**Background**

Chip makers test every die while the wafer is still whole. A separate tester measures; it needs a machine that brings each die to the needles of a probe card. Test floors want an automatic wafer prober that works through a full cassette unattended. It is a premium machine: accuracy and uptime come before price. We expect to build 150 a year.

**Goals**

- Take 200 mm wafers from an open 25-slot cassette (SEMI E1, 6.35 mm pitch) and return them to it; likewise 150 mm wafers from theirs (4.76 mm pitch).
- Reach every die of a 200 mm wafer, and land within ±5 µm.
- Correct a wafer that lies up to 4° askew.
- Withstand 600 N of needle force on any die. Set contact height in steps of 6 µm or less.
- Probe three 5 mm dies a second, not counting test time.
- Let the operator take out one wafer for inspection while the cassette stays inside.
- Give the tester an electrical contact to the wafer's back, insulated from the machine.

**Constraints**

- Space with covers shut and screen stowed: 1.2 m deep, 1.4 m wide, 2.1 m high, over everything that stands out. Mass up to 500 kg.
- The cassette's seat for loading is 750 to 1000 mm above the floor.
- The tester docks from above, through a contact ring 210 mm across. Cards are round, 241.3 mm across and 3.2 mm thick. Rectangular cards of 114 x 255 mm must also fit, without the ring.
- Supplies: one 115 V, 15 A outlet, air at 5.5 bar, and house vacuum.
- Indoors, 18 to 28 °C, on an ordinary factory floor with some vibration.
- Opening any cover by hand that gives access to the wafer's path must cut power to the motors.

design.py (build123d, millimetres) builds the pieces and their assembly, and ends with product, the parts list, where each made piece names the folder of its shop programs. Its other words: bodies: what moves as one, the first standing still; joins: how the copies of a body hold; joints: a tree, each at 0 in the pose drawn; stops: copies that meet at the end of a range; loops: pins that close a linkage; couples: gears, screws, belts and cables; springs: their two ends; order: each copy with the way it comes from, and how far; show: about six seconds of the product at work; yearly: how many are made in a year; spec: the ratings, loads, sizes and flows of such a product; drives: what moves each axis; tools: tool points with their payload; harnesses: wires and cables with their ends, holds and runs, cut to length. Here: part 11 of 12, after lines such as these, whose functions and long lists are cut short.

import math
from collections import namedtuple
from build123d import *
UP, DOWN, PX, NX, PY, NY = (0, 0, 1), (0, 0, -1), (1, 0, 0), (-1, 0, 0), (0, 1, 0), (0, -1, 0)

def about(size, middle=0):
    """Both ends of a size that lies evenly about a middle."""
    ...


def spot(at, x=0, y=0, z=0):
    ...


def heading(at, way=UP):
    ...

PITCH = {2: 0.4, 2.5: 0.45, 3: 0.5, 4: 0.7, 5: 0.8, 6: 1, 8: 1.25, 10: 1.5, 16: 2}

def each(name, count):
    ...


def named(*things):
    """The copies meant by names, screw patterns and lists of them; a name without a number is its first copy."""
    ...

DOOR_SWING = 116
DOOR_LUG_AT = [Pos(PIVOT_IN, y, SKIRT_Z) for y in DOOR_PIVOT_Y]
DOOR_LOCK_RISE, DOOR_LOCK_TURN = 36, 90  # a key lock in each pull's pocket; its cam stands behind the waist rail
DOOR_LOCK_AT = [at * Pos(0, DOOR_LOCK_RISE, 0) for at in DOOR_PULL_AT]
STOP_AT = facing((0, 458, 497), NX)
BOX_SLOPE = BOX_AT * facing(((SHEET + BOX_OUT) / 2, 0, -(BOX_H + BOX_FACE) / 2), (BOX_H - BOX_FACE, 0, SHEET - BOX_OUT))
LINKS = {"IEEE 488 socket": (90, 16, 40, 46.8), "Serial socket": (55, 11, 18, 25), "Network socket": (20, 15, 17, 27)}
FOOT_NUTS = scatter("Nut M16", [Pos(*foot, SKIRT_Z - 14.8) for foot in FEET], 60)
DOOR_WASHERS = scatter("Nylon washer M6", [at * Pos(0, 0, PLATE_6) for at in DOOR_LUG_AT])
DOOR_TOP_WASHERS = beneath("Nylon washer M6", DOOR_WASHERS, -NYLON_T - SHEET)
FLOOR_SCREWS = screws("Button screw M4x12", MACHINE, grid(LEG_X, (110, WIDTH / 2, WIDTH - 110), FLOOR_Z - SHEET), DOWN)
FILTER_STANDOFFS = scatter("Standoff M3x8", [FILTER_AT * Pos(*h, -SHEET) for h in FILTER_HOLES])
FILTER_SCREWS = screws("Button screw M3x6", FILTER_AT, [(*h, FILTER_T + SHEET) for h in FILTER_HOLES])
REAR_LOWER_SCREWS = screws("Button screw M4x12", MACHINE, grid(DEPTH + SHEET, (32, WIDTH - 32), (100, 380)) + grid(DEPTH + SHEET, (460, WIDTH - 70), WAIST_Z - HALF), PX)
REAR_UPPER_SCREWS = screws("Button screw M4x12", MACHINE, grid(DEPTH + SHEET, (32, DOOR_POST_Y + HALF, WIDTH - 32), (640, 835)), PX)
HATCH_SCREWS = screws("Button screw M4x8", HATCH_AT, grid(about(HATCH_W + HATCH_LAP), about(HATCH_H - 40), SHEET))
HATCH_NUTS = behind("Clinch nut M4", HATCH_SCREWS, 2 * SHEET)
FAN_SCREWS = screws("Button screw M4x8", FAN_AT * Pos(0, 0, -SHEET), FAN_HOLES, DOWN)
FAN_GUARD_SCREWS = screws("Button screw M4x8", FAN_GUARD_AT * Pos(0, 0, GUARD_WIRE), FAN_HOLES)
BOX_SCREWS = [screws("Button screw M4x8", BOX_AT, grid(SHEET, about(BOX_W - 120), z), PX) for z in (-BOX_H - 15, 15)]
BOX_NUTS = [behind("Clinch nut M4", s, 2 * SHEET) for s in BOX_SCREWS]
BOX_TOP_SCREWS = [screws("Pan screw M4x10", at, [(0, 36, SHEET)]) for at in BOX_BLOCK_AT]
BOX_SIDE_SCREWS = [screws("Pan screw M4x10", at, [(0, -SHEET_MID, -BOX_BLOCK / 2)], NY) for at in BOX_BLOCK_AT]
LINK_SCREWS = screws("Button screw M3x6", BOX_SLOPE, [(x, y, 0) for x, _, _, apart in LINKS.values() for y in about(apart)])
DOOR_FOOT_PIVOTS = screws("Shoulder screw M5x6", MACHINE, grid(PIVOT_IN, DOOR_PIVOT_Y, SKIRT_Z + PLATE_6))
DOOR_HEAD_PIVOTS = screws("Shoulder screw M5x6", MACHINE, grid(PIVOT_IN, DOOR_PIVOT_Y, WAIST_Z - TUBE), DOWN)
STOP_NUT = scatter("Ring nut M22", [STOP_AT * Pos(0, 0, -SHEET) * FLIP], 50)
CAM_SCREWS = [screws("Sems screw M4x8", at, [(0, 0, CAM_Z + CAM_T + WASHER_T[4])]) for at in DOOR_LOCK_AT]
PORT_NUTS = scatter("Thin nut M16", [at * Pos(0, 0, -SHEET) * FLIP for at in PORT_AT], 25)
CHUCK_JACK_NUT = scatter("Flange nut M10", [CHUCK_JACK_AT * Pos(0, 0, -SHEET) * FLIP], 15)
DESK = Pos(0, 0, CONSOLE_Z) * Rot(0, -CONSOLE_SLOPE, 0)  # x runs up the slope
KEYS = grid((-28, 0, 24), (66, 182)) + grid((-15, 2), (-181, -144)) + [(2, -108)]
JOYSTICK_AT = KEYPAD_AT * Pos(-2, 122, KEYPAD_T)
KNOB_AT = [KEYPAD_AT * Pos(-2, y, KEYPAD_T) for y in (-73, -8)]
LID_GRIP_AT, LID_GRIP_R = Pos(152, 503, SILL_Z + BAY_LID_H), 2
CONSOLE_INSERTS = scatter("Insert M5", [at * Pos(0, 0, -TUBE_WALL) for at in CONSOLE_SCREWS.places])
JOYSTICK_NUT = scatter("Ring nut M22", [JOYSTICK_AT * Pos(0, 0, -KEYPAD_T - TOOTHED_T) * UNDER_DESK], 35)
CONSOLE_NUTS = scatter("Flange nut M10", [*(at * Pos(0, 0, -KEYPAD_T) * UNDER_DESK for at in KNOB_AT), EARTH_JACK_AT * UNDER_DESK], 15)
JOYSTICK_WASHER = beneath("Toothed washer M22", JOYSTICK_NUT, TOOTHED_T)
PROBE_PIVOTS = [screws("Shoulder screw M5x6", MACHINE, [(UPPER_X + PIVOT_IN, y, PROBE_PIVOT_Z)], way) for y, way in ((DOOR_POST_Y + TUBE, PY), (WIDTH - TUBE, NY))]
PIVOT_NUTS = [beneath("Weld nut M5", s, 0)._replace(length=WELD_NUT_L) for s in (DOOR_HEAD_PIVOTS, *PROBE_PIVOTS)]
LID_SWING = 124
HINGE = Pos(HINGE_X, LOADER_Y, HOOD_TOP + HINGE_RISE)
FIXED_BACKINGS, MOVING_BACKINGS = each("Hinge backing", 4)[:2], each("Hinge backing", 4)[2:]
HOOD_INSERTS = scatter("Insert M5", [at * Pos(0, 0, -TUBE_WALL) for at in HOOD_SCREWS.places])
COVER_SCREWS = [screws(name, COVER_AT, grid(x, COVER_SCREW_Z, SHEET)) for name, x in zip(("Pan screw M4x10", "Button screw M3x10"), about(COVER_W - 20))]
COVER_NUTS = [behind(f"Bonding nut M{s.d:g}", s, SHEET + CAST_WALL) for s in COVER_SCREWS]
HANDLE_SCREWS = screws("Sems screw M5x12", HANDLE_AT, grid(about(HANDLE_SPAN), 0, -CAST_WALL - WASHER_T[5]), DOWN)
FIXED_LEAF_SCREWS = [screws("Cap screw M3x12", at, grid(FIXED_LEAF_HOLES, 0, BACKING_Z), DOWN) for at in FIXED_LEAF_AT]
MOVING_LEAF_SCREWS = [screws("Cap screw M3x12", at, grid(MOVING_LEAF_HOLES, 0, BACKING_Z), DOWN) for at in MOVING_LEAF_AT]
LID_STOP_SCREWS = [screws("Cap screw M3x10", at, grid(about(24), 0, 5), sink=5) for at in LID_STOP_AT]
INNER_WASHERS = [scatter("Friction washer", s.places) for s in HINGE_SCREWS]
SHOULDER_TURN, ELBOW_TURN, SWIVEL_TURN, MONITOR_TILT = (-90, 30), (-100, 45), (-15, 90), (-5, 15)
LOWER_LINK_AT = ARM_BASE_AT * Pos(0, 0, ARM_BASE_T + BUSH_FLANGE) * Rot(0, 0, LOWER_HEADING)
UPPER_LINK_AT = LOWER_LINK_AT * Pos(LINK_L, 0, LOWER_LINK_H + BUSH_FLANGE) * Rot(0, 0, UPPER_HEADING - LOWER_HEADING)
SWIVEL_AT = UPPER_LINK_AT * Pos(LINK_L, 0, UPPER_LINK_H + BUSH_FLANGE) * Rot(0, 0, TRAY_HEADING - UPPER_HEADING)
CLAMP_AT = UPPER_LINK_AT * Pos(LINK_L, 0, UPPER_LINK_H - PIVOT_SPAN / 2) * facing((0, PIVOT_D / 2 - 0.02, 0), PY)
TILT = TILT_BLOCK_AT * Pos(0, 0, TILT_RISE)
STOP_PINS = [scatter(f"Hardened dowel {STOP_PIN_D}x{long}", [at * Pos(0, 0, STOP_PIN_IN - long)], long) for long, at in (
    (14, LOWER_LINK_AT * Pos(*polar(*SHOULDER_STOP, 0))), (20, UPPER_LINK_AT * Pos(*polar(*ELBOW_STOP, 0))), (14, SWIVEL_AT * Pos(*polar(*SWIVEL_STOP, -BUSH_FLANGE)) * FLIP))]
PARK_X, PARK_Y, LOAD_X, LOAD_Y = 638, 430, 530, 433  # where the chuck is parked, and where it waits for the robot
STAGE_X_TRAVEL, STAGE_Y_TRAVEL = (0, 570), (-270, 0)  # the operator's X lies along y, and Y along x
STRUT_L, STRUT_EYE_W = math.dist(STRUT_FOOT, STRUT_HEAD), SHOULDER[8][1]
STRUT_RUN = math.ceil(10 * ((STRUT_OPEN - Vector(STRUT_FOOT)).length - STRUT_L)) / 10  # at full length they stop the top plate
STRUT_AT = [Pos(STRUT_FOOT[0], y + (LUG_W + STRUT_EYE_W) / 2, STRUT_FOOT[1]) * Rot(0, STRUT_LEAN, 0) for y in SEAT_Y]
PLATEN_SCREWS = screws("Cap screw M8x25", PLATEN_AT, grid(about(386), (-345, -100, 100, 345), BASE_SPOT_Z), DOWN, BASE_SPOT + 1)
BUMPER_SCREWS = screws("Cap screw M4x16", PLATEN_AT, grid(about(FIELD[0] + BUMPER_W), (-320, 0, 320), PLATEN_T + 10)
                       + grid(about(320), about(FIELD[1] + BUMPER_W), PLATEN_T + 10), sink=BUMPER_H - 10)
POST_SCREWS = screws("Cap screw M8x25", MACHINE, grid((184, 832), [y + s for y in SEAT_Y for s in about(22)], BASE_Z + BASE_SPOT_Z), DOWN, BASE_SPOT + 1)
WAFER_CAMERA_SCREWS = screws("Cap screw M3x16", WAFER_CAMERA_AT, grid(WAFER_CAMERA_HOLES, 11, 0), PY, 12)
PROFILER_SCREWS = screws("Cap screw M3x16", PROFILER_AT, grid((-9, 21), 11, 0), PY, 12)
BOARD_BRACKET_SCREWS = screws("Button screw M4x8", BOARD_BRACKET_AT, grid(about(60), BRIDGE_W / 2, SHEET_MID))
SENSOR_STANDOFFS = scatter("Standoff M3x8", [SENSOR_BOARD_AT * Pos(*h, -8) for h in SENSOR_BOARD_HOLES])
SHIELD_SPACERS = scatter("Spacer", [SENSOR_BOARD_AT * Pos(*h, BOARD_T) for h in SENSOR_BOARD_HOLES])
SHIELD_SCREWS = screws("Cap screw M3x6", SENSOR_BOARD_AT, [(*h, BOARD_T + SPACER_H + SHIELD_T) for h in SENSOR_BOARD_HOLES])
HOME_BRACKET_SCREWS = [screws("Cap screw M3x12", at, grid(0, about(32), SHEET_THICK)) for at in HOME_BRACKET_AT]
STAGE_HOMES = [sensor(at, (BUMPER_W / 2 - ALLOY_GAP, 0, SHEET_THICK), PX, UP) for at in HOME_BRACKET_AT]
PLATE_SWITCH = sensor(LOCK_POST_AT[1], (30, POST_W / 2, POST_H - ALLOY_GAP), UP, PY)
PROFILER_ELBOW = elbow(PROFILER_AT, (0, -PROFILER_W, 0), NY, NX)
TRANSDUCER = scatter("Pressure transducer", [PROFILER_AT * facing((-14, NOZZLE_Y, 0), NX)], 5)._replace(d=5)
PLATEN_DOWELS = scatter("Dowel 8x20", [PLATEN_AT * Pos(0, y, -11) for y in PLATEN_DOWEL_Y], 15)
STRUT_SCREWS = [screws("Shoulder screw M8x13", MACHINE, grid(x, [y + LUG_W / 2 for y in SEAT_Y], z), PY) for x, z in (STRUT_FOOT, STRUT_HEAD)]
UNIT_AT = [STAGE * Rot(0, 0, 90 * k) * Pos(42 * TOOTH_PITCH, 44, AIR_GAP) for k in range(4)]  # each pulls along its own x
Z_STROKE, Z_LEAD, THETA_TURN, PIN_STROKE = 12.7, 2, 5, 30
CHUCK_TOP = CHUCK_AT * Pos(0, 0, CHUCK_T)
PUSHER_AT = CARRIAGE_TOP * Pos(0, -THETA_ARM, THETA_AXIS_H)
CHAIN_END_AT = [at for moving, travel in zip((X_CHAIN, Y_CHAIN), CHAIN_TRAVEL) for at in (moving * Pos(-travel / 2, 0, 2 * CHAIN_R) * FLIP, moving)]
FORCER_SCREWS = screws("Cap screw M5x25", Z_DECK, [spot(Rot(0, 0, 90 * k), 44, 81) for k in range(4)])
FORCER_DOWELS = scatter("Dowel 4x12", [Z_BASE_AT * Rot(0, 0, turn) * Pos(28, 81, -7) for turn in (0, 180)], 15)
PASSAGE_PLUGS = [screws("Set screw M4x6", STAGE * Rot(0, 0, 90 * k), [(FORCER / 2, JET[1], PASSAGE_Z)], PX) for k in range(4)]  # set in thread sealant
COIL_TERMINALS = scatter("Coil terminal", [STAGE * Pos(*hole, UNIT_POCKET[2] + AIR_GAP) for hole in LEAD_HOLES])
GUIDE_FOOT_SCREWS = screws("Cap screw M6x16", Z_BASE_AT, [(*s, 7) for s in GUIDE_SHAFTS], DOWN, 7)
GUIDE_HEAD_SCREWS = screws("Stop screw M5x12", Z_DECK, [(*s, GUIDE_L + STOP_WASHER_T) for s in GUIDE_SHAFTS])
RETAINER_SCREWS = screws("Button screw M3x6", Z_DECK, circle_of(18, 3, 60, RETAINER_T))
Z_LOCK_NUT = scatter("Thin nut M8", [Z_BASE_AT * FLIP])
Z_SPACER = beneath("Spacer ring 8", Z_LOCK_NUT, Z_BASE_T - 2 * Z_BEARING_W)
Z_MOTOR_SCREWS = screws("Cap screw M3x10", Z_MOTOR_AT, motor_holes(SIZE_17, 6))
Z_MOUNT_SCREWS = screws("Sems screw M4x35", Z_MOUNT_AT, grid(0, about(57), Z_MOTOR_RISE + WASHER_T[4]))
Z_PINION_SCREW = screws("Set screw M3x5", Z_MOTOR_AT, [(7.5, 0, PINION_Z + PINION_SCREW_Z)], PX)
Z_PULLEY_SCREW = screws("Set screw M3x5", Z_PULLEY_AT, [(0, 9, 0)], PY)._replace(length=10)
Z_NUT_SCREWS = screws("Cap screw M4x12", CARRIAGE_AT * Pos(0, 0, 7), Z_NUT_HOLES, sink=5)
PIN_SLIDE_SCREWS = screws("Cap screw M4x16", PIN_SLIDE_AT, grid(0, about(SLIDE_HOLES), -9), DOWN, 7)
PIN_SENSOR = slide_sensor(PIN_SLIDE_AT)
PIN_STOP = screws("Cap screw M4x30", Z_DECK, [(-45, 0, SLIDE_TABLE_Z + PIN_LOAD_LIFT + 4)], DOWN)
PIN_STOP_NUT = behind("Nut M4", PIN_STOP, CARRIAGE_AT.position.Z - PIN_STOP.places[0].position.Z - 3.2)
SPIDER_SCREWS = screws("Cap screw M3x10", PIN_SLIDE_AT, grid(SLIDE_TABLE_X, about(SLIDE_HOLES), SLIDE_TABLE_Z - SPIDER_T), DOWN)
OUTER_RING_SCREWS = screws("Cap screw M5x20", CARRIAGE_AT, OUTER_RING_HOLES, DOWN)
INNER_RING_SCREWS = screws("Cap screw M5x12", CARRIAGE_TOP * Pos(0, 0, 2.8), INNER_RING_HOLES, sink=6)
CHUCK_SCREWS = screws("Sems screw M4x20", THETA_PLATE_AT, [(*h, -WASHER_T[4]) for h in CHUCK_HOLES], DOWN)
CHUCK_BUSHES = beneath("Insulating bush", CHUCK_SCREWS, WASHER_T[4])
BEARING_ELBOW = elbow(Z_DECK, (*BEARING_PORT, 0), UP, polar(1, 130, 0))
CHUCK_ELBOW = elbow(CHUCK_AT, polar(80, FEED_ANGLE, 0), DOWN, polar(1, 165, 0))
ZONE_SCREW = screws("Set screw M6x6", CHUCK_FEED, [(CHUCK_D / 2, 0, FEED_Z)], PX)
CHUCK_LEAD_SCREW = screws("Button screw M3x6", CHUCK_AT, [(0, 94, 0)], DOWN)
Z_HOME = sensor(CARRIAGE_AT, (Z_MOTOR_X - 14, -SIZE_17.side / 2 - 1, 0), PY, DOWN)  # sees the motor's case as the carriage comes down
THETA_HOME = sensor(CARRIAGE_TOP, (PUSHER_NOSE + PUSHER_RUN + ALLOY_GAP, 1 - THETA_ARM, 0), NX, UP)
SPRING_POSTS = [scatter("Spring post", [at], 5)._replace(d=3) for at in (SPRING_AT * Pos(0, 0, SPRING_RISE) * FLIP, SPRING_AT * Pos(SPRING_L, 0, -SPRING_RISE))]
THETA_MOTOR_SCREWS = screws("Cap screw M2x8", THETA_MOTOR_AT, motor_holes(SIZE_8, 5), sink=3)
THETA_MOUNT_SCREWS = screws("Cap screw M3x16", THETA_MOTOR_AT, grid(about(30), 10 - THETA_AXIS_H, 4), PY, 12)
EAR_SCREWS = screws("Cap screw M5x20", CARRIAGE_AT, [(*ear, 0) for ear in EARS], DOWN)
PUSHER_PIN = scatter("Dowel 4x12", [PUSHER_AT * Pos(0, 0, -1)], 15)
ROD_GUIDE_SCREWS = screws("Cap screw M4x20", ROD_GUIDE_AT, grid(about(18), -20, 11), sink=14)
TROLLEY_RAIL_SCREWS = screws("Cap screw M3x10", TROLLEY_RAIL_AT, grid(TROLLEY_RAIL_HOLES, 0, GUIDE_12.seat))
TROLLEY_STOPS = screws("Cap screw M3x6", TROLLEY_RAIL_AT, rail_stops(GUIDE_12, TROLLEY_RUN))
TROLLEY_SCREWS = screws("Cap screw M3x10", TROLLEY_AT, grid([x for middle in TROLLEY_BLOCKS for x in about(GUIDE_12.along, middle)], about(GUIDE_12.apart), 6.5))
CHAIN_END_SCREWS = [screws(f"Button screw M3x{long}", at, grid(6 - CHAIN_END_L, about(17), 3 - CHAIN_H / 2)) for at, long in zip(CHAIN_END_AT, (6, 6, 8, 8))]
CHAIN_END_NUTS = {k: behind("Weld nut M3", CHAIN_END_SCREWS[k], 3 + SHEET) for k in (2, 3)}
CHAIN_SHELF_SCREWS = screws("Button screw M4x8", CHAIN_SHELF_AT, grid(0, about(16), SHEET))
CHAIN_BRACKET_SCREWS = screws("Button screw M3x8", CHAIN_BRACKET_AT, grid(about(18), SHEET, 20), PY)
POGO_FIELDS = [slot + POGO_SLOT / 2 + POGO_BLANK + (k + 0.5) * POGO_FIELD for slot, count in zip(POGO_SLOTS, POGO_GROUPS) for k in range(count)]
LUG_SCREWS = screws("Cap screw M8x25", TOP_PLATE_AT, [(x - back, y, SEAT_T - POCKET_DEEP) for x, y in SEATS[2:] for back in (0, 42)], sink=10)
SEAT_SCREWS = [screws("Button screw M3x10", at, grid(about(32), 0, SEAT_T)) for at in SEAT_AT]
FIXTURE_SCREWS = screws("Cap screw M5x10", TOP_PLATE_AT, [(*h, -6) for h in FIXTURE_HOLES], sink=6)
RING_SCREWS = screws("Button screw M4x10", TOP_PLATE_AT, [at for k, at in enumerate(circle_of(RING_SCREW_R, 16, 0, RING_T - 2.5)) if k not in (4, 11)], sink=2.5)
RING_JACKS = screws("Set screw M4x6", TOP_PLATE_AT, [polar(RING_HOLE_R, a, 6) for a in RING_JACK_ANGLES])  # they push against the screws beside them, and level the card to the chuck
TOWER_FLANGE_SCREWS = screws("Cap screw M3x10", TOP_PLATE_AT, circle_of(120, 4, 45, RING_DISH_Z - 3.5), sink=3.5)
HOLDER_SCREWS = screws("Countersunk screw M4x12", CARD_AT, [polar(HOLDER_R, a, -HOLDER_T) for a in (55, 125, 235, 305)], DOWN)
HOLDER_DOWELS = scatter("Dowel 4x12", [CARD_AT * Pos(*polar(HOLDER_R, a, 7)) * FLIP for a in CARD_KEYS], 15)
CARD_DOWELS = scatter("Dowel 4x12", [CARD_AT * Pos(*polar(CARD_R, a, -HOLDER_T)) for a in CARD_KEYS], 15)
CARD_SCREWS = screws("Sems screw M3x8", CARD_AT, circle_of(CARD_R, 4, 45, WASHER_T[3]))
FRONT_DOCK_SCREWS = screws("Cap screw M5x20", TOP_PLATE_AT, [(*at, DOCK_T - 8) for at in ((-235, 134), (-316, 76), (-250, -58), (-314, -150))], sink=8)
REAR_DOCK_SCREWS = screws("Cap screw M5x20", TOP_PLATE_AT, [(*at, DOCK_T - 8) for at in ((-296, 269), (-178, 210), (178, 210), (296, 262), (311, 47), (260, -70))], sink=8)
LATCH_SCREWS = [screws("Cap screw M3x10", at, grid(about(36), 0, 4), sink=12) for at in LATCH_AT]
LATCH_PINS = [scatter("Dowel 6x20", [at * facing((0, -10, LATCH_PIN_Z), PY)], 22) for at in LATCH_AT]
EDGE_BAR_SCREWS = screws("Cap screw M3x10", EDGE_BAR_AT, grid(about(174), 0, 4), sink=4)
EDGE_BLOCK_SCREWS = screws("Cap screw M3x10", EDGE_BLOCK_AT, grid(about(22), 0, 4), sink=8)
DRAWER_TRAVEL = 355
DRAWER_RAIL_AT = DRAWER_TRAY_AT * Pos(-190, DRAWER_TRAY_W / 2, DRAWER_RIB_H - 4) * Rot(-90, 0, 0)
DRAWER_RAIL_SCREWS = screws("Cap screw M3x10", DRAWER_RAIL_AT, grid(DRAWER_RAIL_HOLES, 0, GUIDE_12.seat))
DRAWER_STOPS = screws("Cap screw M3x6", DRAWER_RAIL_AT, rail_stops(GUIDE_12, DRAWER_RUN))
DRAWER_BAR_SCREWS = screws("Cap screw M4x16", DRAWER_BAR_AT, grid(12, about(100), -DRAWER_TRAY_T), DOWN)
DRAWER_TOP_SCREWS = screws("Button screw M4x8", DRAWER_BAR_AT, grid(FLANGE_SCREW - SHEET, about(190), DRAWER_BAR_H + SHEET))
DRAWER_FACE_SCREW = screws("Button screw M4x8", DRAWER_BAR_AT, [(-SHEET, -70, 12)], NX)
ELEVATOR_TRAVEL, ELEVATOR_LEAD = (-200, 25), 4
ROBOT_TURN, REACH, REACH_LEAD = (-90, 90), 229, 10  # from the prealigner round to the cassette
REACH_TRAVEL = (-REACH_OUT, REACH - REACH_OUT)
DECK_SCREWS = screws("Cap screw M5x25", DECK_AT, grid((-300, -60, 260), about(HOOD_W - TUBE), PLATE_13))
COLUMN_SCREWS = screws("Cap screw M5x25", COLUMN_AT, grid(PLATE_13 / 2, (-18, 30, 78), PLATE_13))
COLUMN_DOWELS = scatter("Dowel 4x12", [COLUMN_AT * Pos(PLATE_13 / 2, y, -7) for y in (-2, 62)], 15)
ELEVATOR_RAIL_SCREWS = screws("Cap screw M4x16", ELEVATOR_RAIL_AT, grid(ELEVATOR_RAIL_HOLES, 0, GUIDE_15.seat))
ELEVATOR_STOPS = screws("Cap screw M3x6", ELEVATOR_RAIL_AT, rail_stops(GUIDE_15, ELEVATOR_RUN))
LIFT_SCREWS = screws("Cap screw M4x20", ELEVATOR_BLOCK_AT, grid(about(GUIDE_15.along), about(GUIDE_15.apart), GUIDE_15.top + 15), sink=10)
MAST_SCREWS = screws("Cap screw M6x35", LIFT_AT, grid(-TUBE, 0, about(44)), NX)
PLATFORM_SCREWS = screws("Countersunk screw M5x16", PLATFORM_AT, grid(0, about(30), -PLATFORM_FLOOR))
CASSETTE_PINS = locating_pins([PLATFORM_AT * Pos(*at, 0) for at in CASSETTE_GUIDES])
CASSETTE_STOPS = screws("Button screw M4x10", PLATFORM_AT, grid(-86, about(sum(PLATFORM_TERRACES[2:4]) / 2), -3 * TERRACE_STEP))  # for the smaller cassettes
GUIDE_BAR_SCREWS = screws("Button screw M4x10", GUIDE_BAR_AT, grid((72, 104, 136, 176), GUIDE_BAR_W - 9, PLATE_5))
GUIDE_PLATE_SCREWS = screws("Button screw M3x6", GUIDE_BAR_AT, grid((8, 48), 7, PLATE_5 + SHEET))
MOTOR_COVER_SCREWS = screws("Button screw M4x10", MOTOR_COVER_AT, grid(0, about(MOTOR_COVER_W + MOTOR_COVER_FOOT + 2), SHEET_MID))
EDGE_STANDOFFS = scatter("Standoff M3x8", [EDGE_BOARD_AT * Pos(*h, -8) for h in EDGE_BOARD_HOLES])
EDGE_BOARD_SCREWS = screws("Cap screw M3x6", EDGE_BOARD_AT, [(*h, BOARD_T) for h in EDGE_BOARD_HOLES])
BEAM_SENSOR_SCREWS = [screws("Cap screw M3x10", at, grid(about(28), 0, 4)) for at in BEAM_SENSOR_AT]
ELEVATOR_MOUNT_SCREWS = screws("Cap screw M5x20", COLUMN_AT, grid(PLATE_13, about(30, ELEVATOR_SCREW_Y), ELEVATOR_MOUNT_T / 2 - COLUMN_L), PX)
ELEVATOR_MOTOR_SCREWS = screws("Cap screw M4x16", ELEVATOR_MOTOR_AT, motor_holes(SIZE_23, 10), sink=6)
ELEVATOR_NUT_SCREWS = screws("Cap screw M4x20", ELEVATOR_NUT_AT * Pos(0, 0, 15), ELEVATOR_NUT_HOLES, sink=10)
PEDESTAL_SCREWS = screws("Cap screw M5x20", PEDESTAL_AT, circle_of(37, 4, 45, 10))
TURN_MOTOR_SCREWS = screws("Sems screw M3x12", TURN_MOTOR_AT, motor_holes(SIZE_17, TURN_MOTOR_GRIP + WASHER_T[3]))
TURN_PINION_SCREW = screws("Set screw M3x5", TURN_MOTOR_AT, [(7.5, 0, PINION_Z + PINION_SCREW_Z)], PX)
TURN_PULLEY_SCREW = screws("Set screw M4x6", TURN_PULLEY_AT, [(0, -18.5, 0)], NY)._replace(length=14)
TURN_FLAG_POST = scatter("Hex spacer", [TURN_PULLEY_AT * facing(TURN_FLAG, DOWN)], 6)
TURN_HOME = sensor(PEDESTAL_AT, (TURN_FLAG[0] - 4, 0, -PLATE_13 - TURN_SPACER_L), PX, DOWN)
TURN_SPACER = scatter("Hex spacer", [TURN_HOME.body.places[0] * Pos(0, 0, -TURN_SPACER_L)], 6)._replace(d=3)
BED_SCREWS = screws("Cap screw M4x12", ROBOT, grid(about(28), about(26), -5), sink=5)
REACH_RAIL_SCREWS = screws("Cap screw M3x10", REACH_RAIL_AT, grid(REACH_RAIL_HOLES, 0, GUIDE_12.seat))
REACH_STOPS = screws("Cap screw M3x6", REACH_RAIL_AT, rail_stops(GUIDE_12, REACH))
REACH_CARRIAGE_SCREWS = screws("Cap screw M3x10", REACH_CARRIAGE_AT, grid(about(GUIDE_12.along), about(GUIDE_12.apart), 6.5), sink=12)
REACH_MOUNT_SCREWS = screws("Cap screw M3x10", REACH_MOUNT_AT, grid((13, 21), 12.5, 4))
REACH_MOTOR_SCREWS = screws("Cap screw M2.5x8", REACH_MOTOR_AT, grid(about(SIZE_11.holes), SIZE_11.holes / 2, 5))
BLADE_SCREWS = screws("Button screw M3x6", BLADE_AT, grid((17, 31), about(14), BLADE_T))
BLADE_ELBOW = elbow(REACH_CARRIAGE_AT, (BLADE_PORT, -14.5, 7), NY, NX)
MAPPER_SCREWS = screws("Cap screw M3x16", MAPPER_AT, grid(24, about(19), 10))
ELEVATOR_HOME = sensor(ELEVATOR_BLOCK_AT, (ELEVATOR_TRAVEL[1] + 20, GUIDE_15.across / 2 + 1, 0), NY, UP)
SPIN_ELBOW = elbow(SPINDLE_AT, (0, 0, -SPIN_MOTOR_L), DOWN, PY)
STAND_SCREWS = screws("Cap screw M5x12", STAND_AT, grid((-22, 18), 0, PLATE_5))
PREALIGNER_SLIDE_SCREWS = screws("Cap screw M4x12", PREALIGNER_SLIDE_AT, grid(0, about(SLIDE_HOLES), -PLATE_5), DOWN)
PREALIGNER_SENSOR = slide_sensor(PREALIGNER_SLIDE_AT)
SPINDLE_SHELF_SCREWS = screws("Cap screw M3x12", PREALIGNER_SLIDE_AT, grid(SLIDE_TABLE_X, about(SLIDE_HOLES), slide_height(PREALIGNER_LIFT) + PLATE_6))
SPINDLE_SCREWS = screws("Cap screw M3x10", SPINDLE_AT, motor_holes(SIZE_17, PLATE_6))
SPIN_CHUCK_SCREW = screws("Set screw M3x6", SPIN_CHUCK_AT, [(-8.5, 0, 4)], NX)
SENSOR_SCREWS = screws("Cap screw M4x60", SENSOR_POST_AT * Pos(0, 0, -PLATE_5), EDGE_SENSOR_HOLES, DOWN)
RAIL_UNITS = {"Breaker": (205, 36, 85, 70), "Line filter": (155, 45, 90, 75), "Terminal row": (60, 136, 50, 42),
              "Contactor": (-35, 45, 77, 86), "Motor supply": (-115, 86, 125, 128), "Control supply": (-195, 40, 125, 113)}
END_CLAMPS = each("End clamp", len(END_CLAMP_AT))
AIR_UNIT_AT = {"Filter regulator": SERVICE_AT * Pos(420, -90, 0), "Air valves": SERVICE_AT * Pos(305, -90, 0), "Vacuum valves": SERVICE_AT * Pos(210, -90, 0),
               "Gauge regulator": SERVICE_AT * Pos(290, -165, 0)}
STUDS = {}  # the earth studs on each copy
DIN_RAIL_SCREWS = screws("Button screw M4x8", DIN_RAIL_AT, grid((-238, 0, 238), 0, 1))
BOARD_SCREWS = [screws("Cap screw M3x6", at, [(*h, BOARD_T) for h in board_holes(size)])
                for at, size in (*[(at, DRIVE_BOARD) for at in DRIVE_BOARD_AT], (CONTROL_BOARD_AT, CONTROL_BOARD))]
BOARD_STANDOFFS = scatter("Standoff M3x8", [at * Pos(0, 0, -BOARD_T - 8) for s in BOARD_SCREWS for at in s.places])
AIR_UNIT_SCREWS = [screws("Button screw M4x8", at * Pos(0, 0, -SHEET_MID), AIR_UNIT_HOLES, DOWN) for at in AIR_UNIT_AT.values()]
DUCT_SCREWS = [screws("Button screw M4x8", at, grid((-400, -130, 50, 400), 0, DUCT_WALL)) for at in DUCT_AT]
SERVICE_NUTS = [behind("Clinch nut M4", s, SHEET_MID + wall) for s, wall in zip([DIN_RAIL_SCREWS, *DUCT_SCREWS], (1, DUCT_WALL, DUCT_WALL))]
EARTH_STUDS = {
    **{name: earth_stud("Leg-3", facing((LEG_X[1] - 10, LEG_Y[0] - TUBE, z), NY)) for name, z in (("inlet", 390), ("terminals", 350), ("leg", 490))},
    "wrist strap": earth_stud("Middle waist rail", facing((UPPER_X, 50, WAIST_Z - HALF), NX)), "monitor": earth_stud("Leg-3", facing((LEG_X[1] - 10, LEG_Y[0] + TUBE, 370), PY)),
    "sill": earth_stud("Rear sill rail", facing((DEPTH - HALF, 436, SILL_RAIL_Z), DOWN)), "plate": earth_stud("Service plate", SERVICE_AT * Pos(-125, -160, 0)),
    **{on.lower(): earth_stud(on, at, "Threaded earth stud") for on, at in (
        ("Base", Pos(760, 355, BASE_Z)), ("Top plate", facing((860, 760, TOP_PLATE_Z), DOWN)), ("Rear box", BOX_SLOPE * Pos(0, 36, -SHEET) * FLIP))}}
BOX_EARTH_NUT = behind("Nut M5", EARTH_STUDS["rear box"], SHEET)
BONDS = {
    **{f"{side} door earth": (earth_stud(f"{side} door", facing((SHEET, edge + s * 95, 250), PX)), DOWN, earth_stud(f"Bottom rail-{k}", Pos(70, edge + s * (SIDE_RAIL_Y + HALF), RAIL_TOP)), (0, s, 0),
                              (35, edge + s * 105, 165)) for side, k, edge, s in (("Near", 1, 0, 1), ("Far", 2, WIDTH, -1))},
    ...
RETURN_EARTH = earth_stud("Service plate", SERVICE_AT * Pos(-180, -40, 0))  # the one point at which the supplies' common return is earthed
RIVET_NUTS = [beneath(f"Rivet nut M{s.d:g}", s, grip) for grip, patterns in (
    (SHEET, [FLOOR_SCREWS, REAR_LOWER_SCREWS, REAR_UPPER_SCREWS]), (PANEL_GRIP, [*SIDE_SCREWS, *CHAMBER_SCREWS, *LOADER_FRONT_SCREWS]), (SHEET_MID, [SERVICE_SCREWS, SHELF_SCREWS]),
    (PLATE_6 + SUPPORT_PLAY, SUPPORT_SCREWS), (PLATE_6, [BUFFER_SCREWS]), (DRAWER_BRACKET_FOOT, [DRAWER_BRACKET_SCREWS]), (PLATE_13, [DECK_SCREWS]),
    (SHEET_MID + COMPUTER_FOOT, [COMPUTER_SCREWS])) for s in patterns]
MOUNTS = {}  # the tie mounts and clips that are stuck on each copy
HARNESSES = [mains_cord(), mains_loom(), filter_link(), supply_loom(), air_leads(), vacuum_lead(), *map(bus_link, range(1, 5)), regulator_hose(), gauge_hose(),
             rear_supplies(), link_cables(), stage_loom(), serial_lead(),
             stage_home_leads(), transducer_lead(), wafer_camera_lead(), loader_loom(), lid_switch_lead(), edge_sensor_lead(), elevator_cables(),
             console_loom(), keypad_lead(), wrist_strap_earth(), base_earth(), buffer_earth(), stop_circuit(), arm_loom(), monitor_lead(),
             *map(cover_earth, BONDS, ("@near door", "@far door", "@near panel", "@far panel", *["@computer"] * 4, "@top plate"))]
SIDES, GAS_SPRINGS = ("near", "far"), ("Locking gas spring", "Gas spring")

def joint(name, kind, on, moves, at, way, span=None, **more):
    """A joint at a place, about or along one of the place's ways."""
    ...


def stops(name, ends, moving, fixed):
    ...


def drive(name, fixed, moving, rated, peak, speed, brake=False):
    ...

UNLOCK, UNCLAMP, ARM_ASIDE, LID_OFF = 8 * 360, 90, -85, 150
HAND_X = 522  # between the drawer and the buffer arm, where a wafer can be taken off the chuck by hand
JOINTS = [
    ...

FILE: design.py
    *[joint(f"{side} gas spring", "slide", f"{side} spring rod", f"{side} gas spring", at, UP, (0, STRUT_RUN)) for side, at in zip(SIDES, STRUT_AT)],
    joint("loader lid", "hinge", "frame", "loader lid", HINGE, PY, (0, LID_SWING), after={"shoulder": ARM_ASIDE}, holds_by=named(INNER_WASHERS[0], "Fixed leaf-1")),
    joint("bay lid", "slide", "frame", "bay lid", LID_GRIP_AT, UP, (0, LID_OFF), lifts_off=True, comes_out=True, after={"wafer": 0}),
    joint("wafer", "slide", "chuck", "wafer", CHUCK_TOP, UP, (0, 120), loose=True, after={"bay lid": LID_OFF, "stage Y": HAND_X - PARK_X}),
    joint("probe door", "hinge", "frame", "probe door", PROBE_PIVOTS[0].places[0], DOWN, (0, 90), holds_by=named("Magnet catch-2", "Probe door")),
    joint("drawer", "slide", "frame", "drawer", DRAWER_RAIL_AT, NX, (0, DRAWER_TRAVEL), holds_by=named("Magnet catch-3", "Drawer front")),
    *[joint(f"{side} door", "hinge", "frame", f"{side} door", at, way, (0, DOOR_SWING), after={f"{side} door lock": DOOR_LOCK_TURN}, holds_by=named("Magnet catch-1", f"{side.title()} door"))
      for side, at, way in zip(SIDES, DOOR_LUG_AT, (UP, DOWN))],
    *[joint(f"{side} door lock", "hinge", f"{side} door", f"{side} door lock", DOOR_LOCK_AT[k], (UP, DOWN)[k], (0, DOOR_LOCK_TURN), holds_by=[f"Door pull-{k + 1}", f"Door lock-{k + 1}"])
      for k, side in enumerate(SIDES)],
    joint("stop button", "slide", "near door", "stop button", STOP_AT, DOWN, (0, 4)),
    joint("joystick", "ball", "frame", "joystick", JOYSTICK_AT, UP, about(36), holds_by=named("Joystick base", "Joystick")),
    *[joint(f"{side} lamp knob", "hinge", "frame", f"{side} lamp knob", at, UP, about(270)) for side, at in zip(SIDES, KNOB_AT)],
    joint("shoulder", "hinge", "frame", "lower link", LOWER_LINK_AT, UP, SHOULDER_TURN, lifts_off=True),
    joint("elbow", "hinge", "lower link", "upper link", UPPER_LINK_AT, UP, ELBOW_TURN, lifts_off=True),
    joint("clamp lever", "screw", "upper link", "clamp lever", CLAMP_AT, UP, (0, UNCLAMP), pitch=PITCH[6]),  # it can also be screwed right out
    joint("swivel", "hinge", "upper link", "tray", SWIVEL_AT, UP, SWIVEL_TURN, after={"clamp lever": UNCLAMP}, holds_by=named("Clamp lever", "Swivel hub")),
    joint("monitor tilt", "hinge", "tray", "monitor", TILT, PX, MONITOR_TILT, holds_by=named("Monitor arm-1", "Tilt block")),
]

STOPS = [
    *stops("stage X", STAGE_X_TRAVEL, "Forcer housing", each("Short bumper", 2)),
    *stops("stage Y", STAGE_Y_TRAVEL, "Forcer housing", each("Long bumper", 2)),
    *stops("Z", (0, Z_STROKE), "Ball bushing-1", ["Guide shaft-1", GUIDE_HEAD_SCREWS]),
    *stops("elevator", ELEVATOR_TRAVEL, "Elevator block", ELEVATOR_STOPS),
    *stops("robot reach", REACH_TRAVEL, "Reach block", REACH_STOPS),
    *stops("drawer", (0, DRAWER_TRAVEL), DRAWER_STOPS, each("Drawer block", 2)),
    *stops("top plate", [0], "Top plate", "Lock post-1"),
    *stops("loader lid", (0, LID_SWING), ["Loader lid", "Lid stop-1"], ["Edge trim", "Fixed leaf-1"]),
    *stops("probe door", (0, 90), "Probe door", ["Magnet catch-2", "Console"]),
    *stops("near door", (0, DOOR_SWING), "Near door", ["Magnet catch-1", "Front post-1"]),
    *stops("far door", (0, DOOR_SWING), "Far door", ["Magnet catch-1", "Front post-2"]),
    *stops("shoulder", SHOULDER_TURN, "Lower link", STOP_PINS[0]),
    *stops("elbow", ELBOW_TURN, "Upper link", STOP_PINS[1]),
    *stops("swivel", SWIVEL_TURN, STOP_PINS[2], "Upper link"),
    *stops("monitor tilt", MONITOR_TILT, "Monitor arm-1", "Tilt block"),
]

LOOPS = [
    {"between": ["chuck", "theta pusher"], "type": "slot", "at": spot(PUSHER_AT, 0, 0, 8), "axis": UP, "along": PY},
    *[{"between": [f"{side} gas spring", "top plate"], "at": spot(at, 0, 0, STRUT_L), "axis": PY} for side, at in zip(SIDES, STRUT_AT)],
]

COUPLES = [
    {"follows": "Z screw", "drive": "Z", "ratio": -360 / Z_LEAD, "between": named("Z screw", "Z nut"), "unit": True},
    {"follows": "Z motor", "drive": "Z screw", "between": named("Pinion-1", "Z pulley"), "belt": "Z belt-1"},
    {"follows": "elevator screw", "drive": "elevator", "ratio": -360 / ELEVATOR_LEAD, "between": named("Elevator screw", "Elevator nut"), "unit": True},
    {"follows": "turn motor", "drive": "robot turn", "between": named("Pinion-2", "Turn pulley"), "belt": "Turn belt-1"},
    {"follows": "reach screw", "drive": "robot reach", "ratio": -360 / REACH_LEAD, "between": named("Reach screw", "Reach nut"), "unit": True},
]

# Without current, the Z motor's detent holds the chuck; it could only sink away from the needles.
DRIVES = [
    drive("stage X", "Tooth sheet", "Motor core-3", 100, 130, 250),
    drive("stage Y", "Tooth sheet", "Motor core-1", 100, 130, 250),
    drive("Z", "Z motor case", "Z motor shaft", 700, 1200, 20),
    drive("theta", "Theta motor case", "Theta motor rod", 2, 3.6, 10),
    drive("lift pins", "Pin cylinder", "Pin cylinder table", 28, 36, 60),
    drive("elevator", "Elevator motor case", "Elevator screw", 400, 1000, 60, brake=True),
    drive("robot turn", "Turn motor case", "Turn motor shaft", 0.7, 1.5, 120),
    drive("robot reach", "Reach motor case", "Reach screw", 20, 28, 150),
    drive("prealigner lift", "Prealigner cylinder", "Prealigner cylinder table", 28, 36, 40),
    drive("prealigner spin", "Spin motor case", "Spin motor shaft", 0.15, 0.3, 360),
    drive("fan", "Fan", "Fan rotor", 0.008, 0.015, 14400),
]

# ---------------------------------------------------------------- order of assembly


def put(what, way=None, travel=0):
    """The step for these copies, and those for their earth studs and tie mounts."""
    mounts = [m for fitted in (STUDS, MOUNTS) for host in named(what) for m in fitted.get(host, ())]
    return [{"put": named(what), **({"from": list(way), "travel": travel} if way else {})}] + fasten(*mounts)


def singly(what, way, travel):
    return [step for copy in named(what) for step in put(copy, way, travel)]


def run_out(s):
    return s.length + s.sink + (12 if s.kind == "Shoulder" else 2)


def fasten(*patterns):
    """Screws and small parts go in along their own axes."""
    return [step for s in patterns for step in put(s, heading(s.places[0]), run_out(s))]


def reach_in(s, *ways):
    """Screws that are brought in round corners: for each, or for all, the moves that follow its way out of the hole."""
    return [{"put": [copy], "path": [[v * run_out(s) for v in heading(at)], *way]} for copy, at, way in zip(s.copies, s.places, ways * len(s.copies))]


def in_place(what, how):
    return [{"put": named(what), "in_place": how}]


def aside(name, steps, way=None, travel=0, path=None):
    """A group that is built on the bench and then put in."""
    return [{"group": name, "steps": steps}, {"put": [f"@{name}"], **({"path": path} if path else {"from": list(way), "travel": travel} if way else {})}]


def bearing(size, k):
    return [f"Inner ring {size}-{k}", f"Outer ring {size}-{k}"]


def chain_holder(name, k, way):
    nuts = fasten(CHAIN_END_NUTS[k]) if k in CHAIN_END_NUTS else []
    return aside(name.lower(), put(name) + nuts + put(f"Chain end-{k + 1}", heading(CHAIN_END_AT[k]), 25) + fasten(CHAIN_END_SCREWS[k]), way, 20)


def motor_unit(k):
    cores = [aside(f"core {n}", put(f"Motor core-{n}") + put(f"Motor coil-{n}", DOWN, 20), heading(UNIT_AT[k], way), 20) for n, way in ((2 * k + 1, NX), (2 * k + 2, PX))]
    return aside(f"motor unit {k + 1}", put(f"Motor magnet-{k + 1}") + cores[0] + cores[1] + in_place(f"Motor potting-{k + 1}", "poured"), DOWN, 30)


WELDING_STEPS = (
    put("Bottom rail-1") + put(each("Cross rail", 2), UP, 60) + put("Bottom rail-2", PY, 20) + put(each("Front post", 2), NX, 20)
    + put(["Near rear post", "Far rear post"], PX, 20) + put(each("Foot plate", 4), DOWN, 20) + put(each("Door lug", 2), NX, 30)
    + put(each("Leg", 4), UP, 20) + put(each("Leg cap", 4), UP, 20) + put("Near waist rail", NY, 40) + put("Far waist rail", PY, 40)
    + put(["Front waist rail", "Middle waist rail"], UP, 40) + put("Rear waist rail", PX, 40) + put("Deck rail", UP, 40)
    + put(["Near corner post", "Loader post", "Door post", "Far corner post", "Rear bay post"], UP, 20) + put(["Rear sill rail", "Front sill rail"], UP, 40)
    + put(each("Hood rail", 2), UP, 40) + put("Desk rail", NX, 20) + put(each("Panel strip", 2), NY, 20) + fasten(*PIVOT_NUTS))

FRAME_STEPS = (
    sorted(WELDING_STEPS, key=lambda step: step["put"][0].startswith("Tie mount"))  # mounts and rivet nuts go on when the frame is welded and coated
    + fasten(*RIVET_NUTS)
    + [step for k in range(4) for step in aside(f"foot {k + 1}", put(f"Foot-{k + 1}") + put(FOOT_NUTS.copies[k], UP, 60), DOWN, 60)]
    + aside("floor pan", put("Floor pan") + fasten(FILTER_STANDOFFS) + singly(["Filter mat", "Filter frame"], UP, 20) + fasten(FILTER_SCREWS), DOWN, 20)
    + fasten(FLOOR_SCREWS) + put(each("Levelling shim", 4), UP, 10) + put(each("Isolator", 4), UP, 20))

BASE_STEPS = (
    put("Base") + put("Cable bush", UP, 20) + fasten(PLATEN_DOWELS) + put("Platen", UP, 20) + fasten(PLATEN_SCREWS) + put("Tooth sheet", UP, 20)
    + put([each("Long bumper", 2), each("Short bumper", 2)], UP, 20)
    + fasten(BUMPER_SCREWS) + put(each("Home bracket", 2), UP, 10) + fasten(*HOME_BRACKET_SCREWS, *STAGE_HOMES[0], *STAGE_HOMES[1])
    + put([each("Lock post", 2), each("Hinge post", 2)], UP, 20) + fasten(POST_SCREWS, *PLATE_SWITCH)
    + put(["Trolley rail", each("Trolley block", 2), "Trolley lubricator"], UP, 20) + fasten(TROLLEY_RAIL_SCREWS, TROLLEY_STOPS) + put(["Cable trolley", "Chain end-1"], UP, 20) + fasten(TROLLEY_SCREWS, CHAIN_END_SCREWS[0])
    + chain_holder("Chain shelf", 2, UP) + fasten(CHAIN_SHELF_SCREWS))

UNHOOK = [(0, 1.6, 0), (10, 0, 0), (0, 0, 30)]
CARRIAGE_STEPS = (
    put("Z carriage") + put(each("Ball bushing", 4), UP, 35) + put(["Theta outer ring", "Theta inner ring"], UP, 20) + fasten(OUTER_RING_SCREWS)
    + aside("theta drive", put("Theta mount") + put(["Theta motor case", "Theta motor rod"], NX, 30) + fasten(THETA_MOTOR_SCREWS)
            + put("Theta pusher", PX, 15), UP, 30) + fasten(THETA_MOUNT_SCREWS)
    + fasten(*THETA_HOME, *Z_HOME, SPRING_POSTS[1]) + [{"put": named("Theta spring"), "path": UNHOOK}]
    + aside("theta plate", put("Theta plate") + fasten(CHUCK_BUSHES, SPRING_POSTS[0]), path=UNHOOK) + fasten(INNER_RING_SCREWS, PUSHER_PIN)
    + put(["Needle camera", "Pad post"], UP, 20) + fasten(EAR_SCREWS) + put("Cleaning pad", UP, 10)
    + aside("pin stop", put(PIN_STOP) + put(PIN_STOP_NUT, UP, 12), DOWN, 10))

Z_STEPS = (
    put("Z base") + put(bearing(708, 1), UP, 20) + put(bearing(708, 2), UP, 15) + put("Bearing retainer", UP, 10) + fasten(RETAINER_SCREWS)
    + aside("Z screw", put(["Z screw", "Z nut"]) + put("Z pulley", DOWN, 40) + fasten(Z_PULLEY_SCREW), UP, 30) + fasten(Z_SPACER, Z_LOCK_NUT)
    + aside("Z motor", put(["Z motor case", "Z motor shaft"]) + put("Pinion-1", DOWN, 25) + fasten(Z_PINION_SCREW) + put("Z motor mount", DOWN, 30)
            + fasten(Z_MOTOR_SCREWS), UP, 30) + in_place("Z belt", "wound") + fasten(Z_MOUNT_SCREWS)
    + aside("lift pins", put("Pin spider") + put(each("Lift pin", 3), UP, 10) + put(["Pin cylinder", "Pin cylinder table"], NX, 20) + fasten(SPIDER_SCREWS), NX, 70)
    + fasten(PIN_SLIDE_SCREWS, PIN_SENSOR) + put(each("Guide shaft", 4), UP, 10) + fasten(GUIDE_FOOT_SCREWS) + put("Rod guide", UP, 20) + fasten(ROD_GUIDE_SCREWS, BEARING_ELBOW))

STAGE_STEPS = (
    put("Forcer housing") + fasten(*PASSAGE_PLUGS) + put(each("Air jet", 4), DOWN, 10) + fasten(COIL_TERMINALS) + [step for k in range(4) for step in motor_unit(k)]
    + fasten(FORCER_DOWELS) + put("Feed O-ring", UP, 10) + aside("Z drive", Z_STEPS, UP, 20) + fasten(FORCER_SCREWS)
    + aside("Z carriage", CARRIAGE_STEPS, UP, 90) + fasten(Z_NUT_SCREWS, GUIDE_HEAD_SCREWS)
    + put("Chuck insulator", UP, 30) + aside("chuck top", put("Chuck top") + fasten(CHUCK_ELBOW, ZONE_SCREW, CHUCK_LEAD_SCREW), UP, 30)
    + reach_in(CHUCK_SCREWS, [(0, 0, -28), (0, 80, 0)], [(0, 0, -28), (-80, 0, 0)], [(0, 0, -28), (80, 0, 0)])
    + chain_holder("Chain bracket", 3, PY) + fasten(CHAIN_BRACKET_SCREWS) + put("Wafer-1", UP, 10))

ELEVATOR_STEPS = (
    put("Elevator column") + fasten(COLUMN_DOWELS) + put(["Elevator rail", "Elevator block"], NX, 20) + fasten(ELEVATOR_RAIL_SCREWS, ELEVATOR_STOPS, *ELEVATOR_HOME)
    + put("Elevator carriage", NX, 30) + fasten(LIFT_SCREWS) + put("Elevator mount", NX, 20) + fasten(ELEVATOR_MOUNT_SCREWS)
    + put(["Elevator motor case", "Elevator screw", "Elevator nut"], DOWN, 360) + fasten(ELEVATOR_MOTOR_SCREWS, ELEVATOR_NUT_SCREWS))

ROBOT_STEPS = (
    aside("pedestal", put("Robot pedestal") + put(bearing(6805, 1), DOWN, 15) + put(bearing(6805, 2), UP, 15), UP, 20) + fasten(PEDESTAL_SCREWS)
    + put("Robot shaft", UP, 230) + put("Shaft bush", UP, 55) + put("Turn pulley", DOWN, 35) + fasten(TURN_PULLEY_SCREW)
    + aside("turn motor", put(["Turn motor case", "Turn motor shaft"]) + put("Pinion-2", DOWN, 25) + fasten(TURN_PINION_SCREW), UP, 40)
    + in_place("Turn belt", "wound") + fasten(TURN_MOTOR_SCREWS, TURN_SPACER, *TURN_HOME))

REACH_STEPS = (
    put("Robot bed", UP, 20) + fasten(BED_SCREWS)
    + put(["Reach rail", "Reach block"], UP, 20) + reach_in(REACH_RAIL_SCREWS, *[[(0, 0, 10), (0, y, 0), (0, 0, 300)] for y in (40, 15, -10, -50)])
    + reach_in(REACH_STOPS, *[[(0, 0, 10), (0, y, 0), (0, 0, 300)] for y in (40, -60)])
    + put("Reach mount", UP, 20) + fasten(REACH_MOUNT_SCREWS)
    + put(["Reach motor case", "Reach screw", "Reach nut"], NY, 270) + fasten(REACH_MOTOR_SCREWS) + put("Reach carriage", PY, 210)
    + fasten(REACH_CARRIAGE_SCREWS) + put("Mapping sensor", NX, 40) + fasten(MAPPER_SCREWS)
    + aside("blade", put("Wafer blade") + put("Blade tape", DOWN, 5), UP, 10) + fasten(BLADE_SCREWS, BLADE_ELBOW))

PREALIGNER_STEPS = (
    put("Prealigner stand") + put(["Prealigner cylinder", "Prealigner cylinder table"], UP, 20) + fasten(PREALIGNER_SLIDE_SCREWS, PREALIGNER_SENSOR)
    + singly(["Sensor post", "Edge sensor"], UP, 20) + fasten(SENSOR_SCREWS) + put("Spindle shelf", UP, 20) + fasten(SPINDLE_SHELF_SCREWS)
    + put(["Spin motor case", "Spin motor shaft"], DOWN, 40) + fasten(SPINDLE_SCREWS, SPIN_ELBOW) + put("Spin chuck", UP, 20) + fasten(SPIN_CHUCK_SCREW))

LOADER_STEPS = (
    aside("loader deck", put("Loader deck") + put(bearing(608, 1), UP, 15) + put(each("Beam sensor", 2), UP, 10) + fasten(*BEAM_SENSOR_SCREWS) + ROBOT_STEPS,
          path=[(0, 0, 22), (0, -320, 0)]) + reach_in(DECK_SCREWS, *[[(0, y, 20), (0, 0, 300)] for y in (100, -100)])
    + reach_in(TURN_FLAG_POST, [(0, 0, -50), (0, -320, 0)]) + REACH_STEPS
    + aside("prealigner", PREALIGNER_STEPS, path=[(-30, 0, 0), (0, 0, 300)]) + fasten(STAND_SCREWS)
    + aside("elevator", ELEVATOR_STEPS, path=[(0, 0, -41), (0, -280, 0)]) + fasten(COLUMN_SCREWS) + put("Retaining clip", NX, 14)
    + put("Elevator mast", UP, 200) + fasten(MAST_SCREWS) + put("Cassette platform", UP, 100) + fasten(PLATFORM_SCREWS, CASSETTE_PINS, CASSETTE_STOPS)
    + aside("motor cover", put("Motor cover") + fasten(EDGE_STANDOFFS) + put("Edge board", UP, 20) + fasten(EDGE_BOARD_SCREWS), UP, 60) + fasten(MOTOR_COVER_SCREWS)
    + singly(["Guide bar", "Guide plate", "Hood terminals"], UP, 20) + fasten(GUIDE_BAR_SCREWS, GUIDE_PLATE_SCREWS))

DRAWER_STEPS = (
    put("Drawer tray") + put(["Drawer rail", each("Drawer block", 2), "Drawer lubricator"], PY, 20) + fasten(DRAWER_RAIL_SCREWS, DRAWER_STOPS)
    + put("Drawer bar", UP, 20) + fasten(DRAWER_BAR_SCREWS) + put("Drawer front", NX, 30) + fasten(DRAWER_TOP_SCREWS, DRAWER_FACE_SCREW) + put("Flush pull-2", NX, 20))

BRIDGE_STEPS = (
    put("Bridge") + put("Wafer camera", NY, 20) + aside("profiler", put("Profiler") + put("Gauge jet", NY, 12), NY, 20)
    + fasten(WAFER_CAMERA_SCREWS, PROFILER_SCREWS, PROFILER_ELBOW, TRANSDUCER) + put("Board bracket", UP, 20)
    + fasten(BOARD_BRACKET_SCREWS, SENSOR_STANDOFFS) + put("Sensor board", UP, 20) + fasten(SHIELD_SPACERS) + put("Board shield", UP, 20) + fasten(SHIELD_SCREWS))

TOP_PLATE_STEPS = (
    put("Top plate") + put(each("Seat plate", 4), UP, 20) + fasten(*SEAT_SCREWS, FIXTURE_SCREWS) + put(each("Hinge lug", 2), DOWN, 20) + fasten(LUG_SCREWS)
    + aside("ring", put("Ring insert") + put(each("Guide bush", 2), UP, 10) + fasten(HOLDER_DOWELS), UP, 60) + fasten(RING_SCREWS, RING_JACKS)
    + put(["Pogo flange", "Pogo tower", each("Pogo block", len(POGO_FIELDS))], UP, 60) + fasten(TOWER_FLANGE_SCREWS)
    + aside("probe card", put("Card holder") + fasten(CARD_DOWELS) + put("Probe card", UP, 20) + fasten(CARD_SCREWS), DOWN, 20) + fasten(HOLDER_SCREWS)
    + [step for k, pin in enumerate(LATCH_PINS) for step in aside(f"dock latch {k + 1}", put(f"Dock latch-{k + 1}") + fasten(pin), UP, 20)]
    + put(["Edge bar", "Edge block"], UP, 20) + fasten(*LATCH_SCREWS, EDGE_BAR_SCREWS, EDGE_BLOCK_SCREWS)
    + singly(["Front dock cover", "Rear dock cover"], UP, 30) + fasten(FRONT_DOCK_SCREWS, REAR_DOCK_SCREWS)
    + put([[name, f"{name} rod"] for name in GAS_SPRINGS], PY, 20) + fasten(STRUT_SCREWS[1]))

SERVICE_STEPS = (
    put("Service plate") + fasten(BOARD_STANDOFFS, *SERVICE_NUTS) + put([each("Drive board", 4), "Control board", "DIN rail", "Lower duct", "Upper duct", list(AIR_UNIT_AT)], NX, 20)
    + fasten(*BOARD_SCREWS, DIN_RAIL_SCREWS, *AIR_UNIT_SCREWS, *DUCT_SCREWS) + put([list(RAIL_UNITS), "Mains grommet"], NX, 20)
    + singly(END_CLAMPS, NX, 20))

REAR_STEPS = (
    aside("rear lower panel", put("Rear lower panel") + fasten(BOX_NUTS[0], HATCH_NUTS) + put(["Fan", "Fan rotor"], NX, 20) + fasten(FAN_SCREWS)
          + put("Fan guard", NX, 20) + fasten(FAN_GUARD_SCREWS), PX, 40) + fasten(REAR_LOWER_SCREWS) + put("Rear hatch", PX, 10) + fasten(HATCH_SCREWS)
    + aside("rear upper panel", put("Rear upper panel") + fasten(BOX_NUTS[1]) + put("Rear lining", NX, 10), PX, 20) + fasten(REAR_UPPER_SCREWS)
    + aside("rear box", put("Rear box") + put([each("Port", 2), "Mains inlet", "Chuck jack"], heading(BOX_SLOPE), 30) + fasten(BOX_EARTH_NUT, PORT_NUTS, CHUCK_JACK_NUT)
            + put(list(LINKS), heading(BOX_SLOPE, DOWN), 20) + fasten(LINK_SCREWS) + put("Box block", NX, 70)
            + fasten(*BOX_TOP_SCREWS) + put("Box cheek-1", NY, 10) + put("Box cheek-2", PY, 10) + fasten(*BOX_SIDE_SCREWS), PX, 20) + fasten(*BOX_SCREWS))

HOOD_STEPS = (
    put("Hood") + fasten(HOOD_INSERTS) + put("Edge trim", (-0.6, 0, 0.8), 20) + fasten(*COVER_NUTS) + put("Hood cover", NY, 20) + fasten(*COVER_SCREWS)
    + put(each("Fixed leaf", 2), UP, 20) + put(FIXED_BACKINGS, DOWN, 20) + fasten(*FIXED_LEAF_SCREWS) + put("Lid switch", DOWN, 20))

LID_STEPS = (
    put("Loader lid") + put("Lid handle", NX, 20) + fasten(HANDLE_SCREWS)
    + put(each("Moving leaf", 2), UP, 20) + put(MOVING_BACKINGS, DOWN, 20) + fasten(*MOVING_LEAF_SCREWS)
    + put(each("Lid stop", 2), UP, 20) + fasten(*LID_STOP_SCREWS) + put("Lid magnet", DOWN, 20))

CONSOLE_STEPS = (
    put("Console") + fasten(CONSOLE_INSERTS) + put(["Keypad", each("Key", len(KEYS))], heading(DESK), 10)
    + put(["Joystick base", "Joystick", each("Lamp control", 2), each("Lamp knob", 2), "Earth jack"], heading(DESK), 40)
    + fasten(JOYSTICK_WASHER, JOYSTICK_NUT, CONSOLE_NUTS))

DOOR_STEPS = (
    fasten(DOOR_WASHERS)
    + aside("near door", put("Near door") + put(["Door pull-1", "Door lock-1"], NX, 35) + put(["Stop switch", "Stop button"], NX, 50) + fasten(STOP_NUT), NX, 60)
    + aside("far door", put("Far door") + put(["Door pull-2", "Door lock-2"], NX, 35), NX, 30)
    + [step for s, z in ((DOOR_TOP_WASHERS, 70), (DOOR_FOOT_PIVOTS, 70), (DOOR_HEAD_PIVOTS, -20)) for step in reach_in(s, *[[(0, 0, z), (35, 0, 0), (0, y, 0)] for y in about(200)])]
    + [{"put": [cam], "path": [(12, 0, 0), (0, 0, -100), (0, 700, 0)]} for cam in each("Lock cam", 2)] + fasten(*CAM_SCREWS))
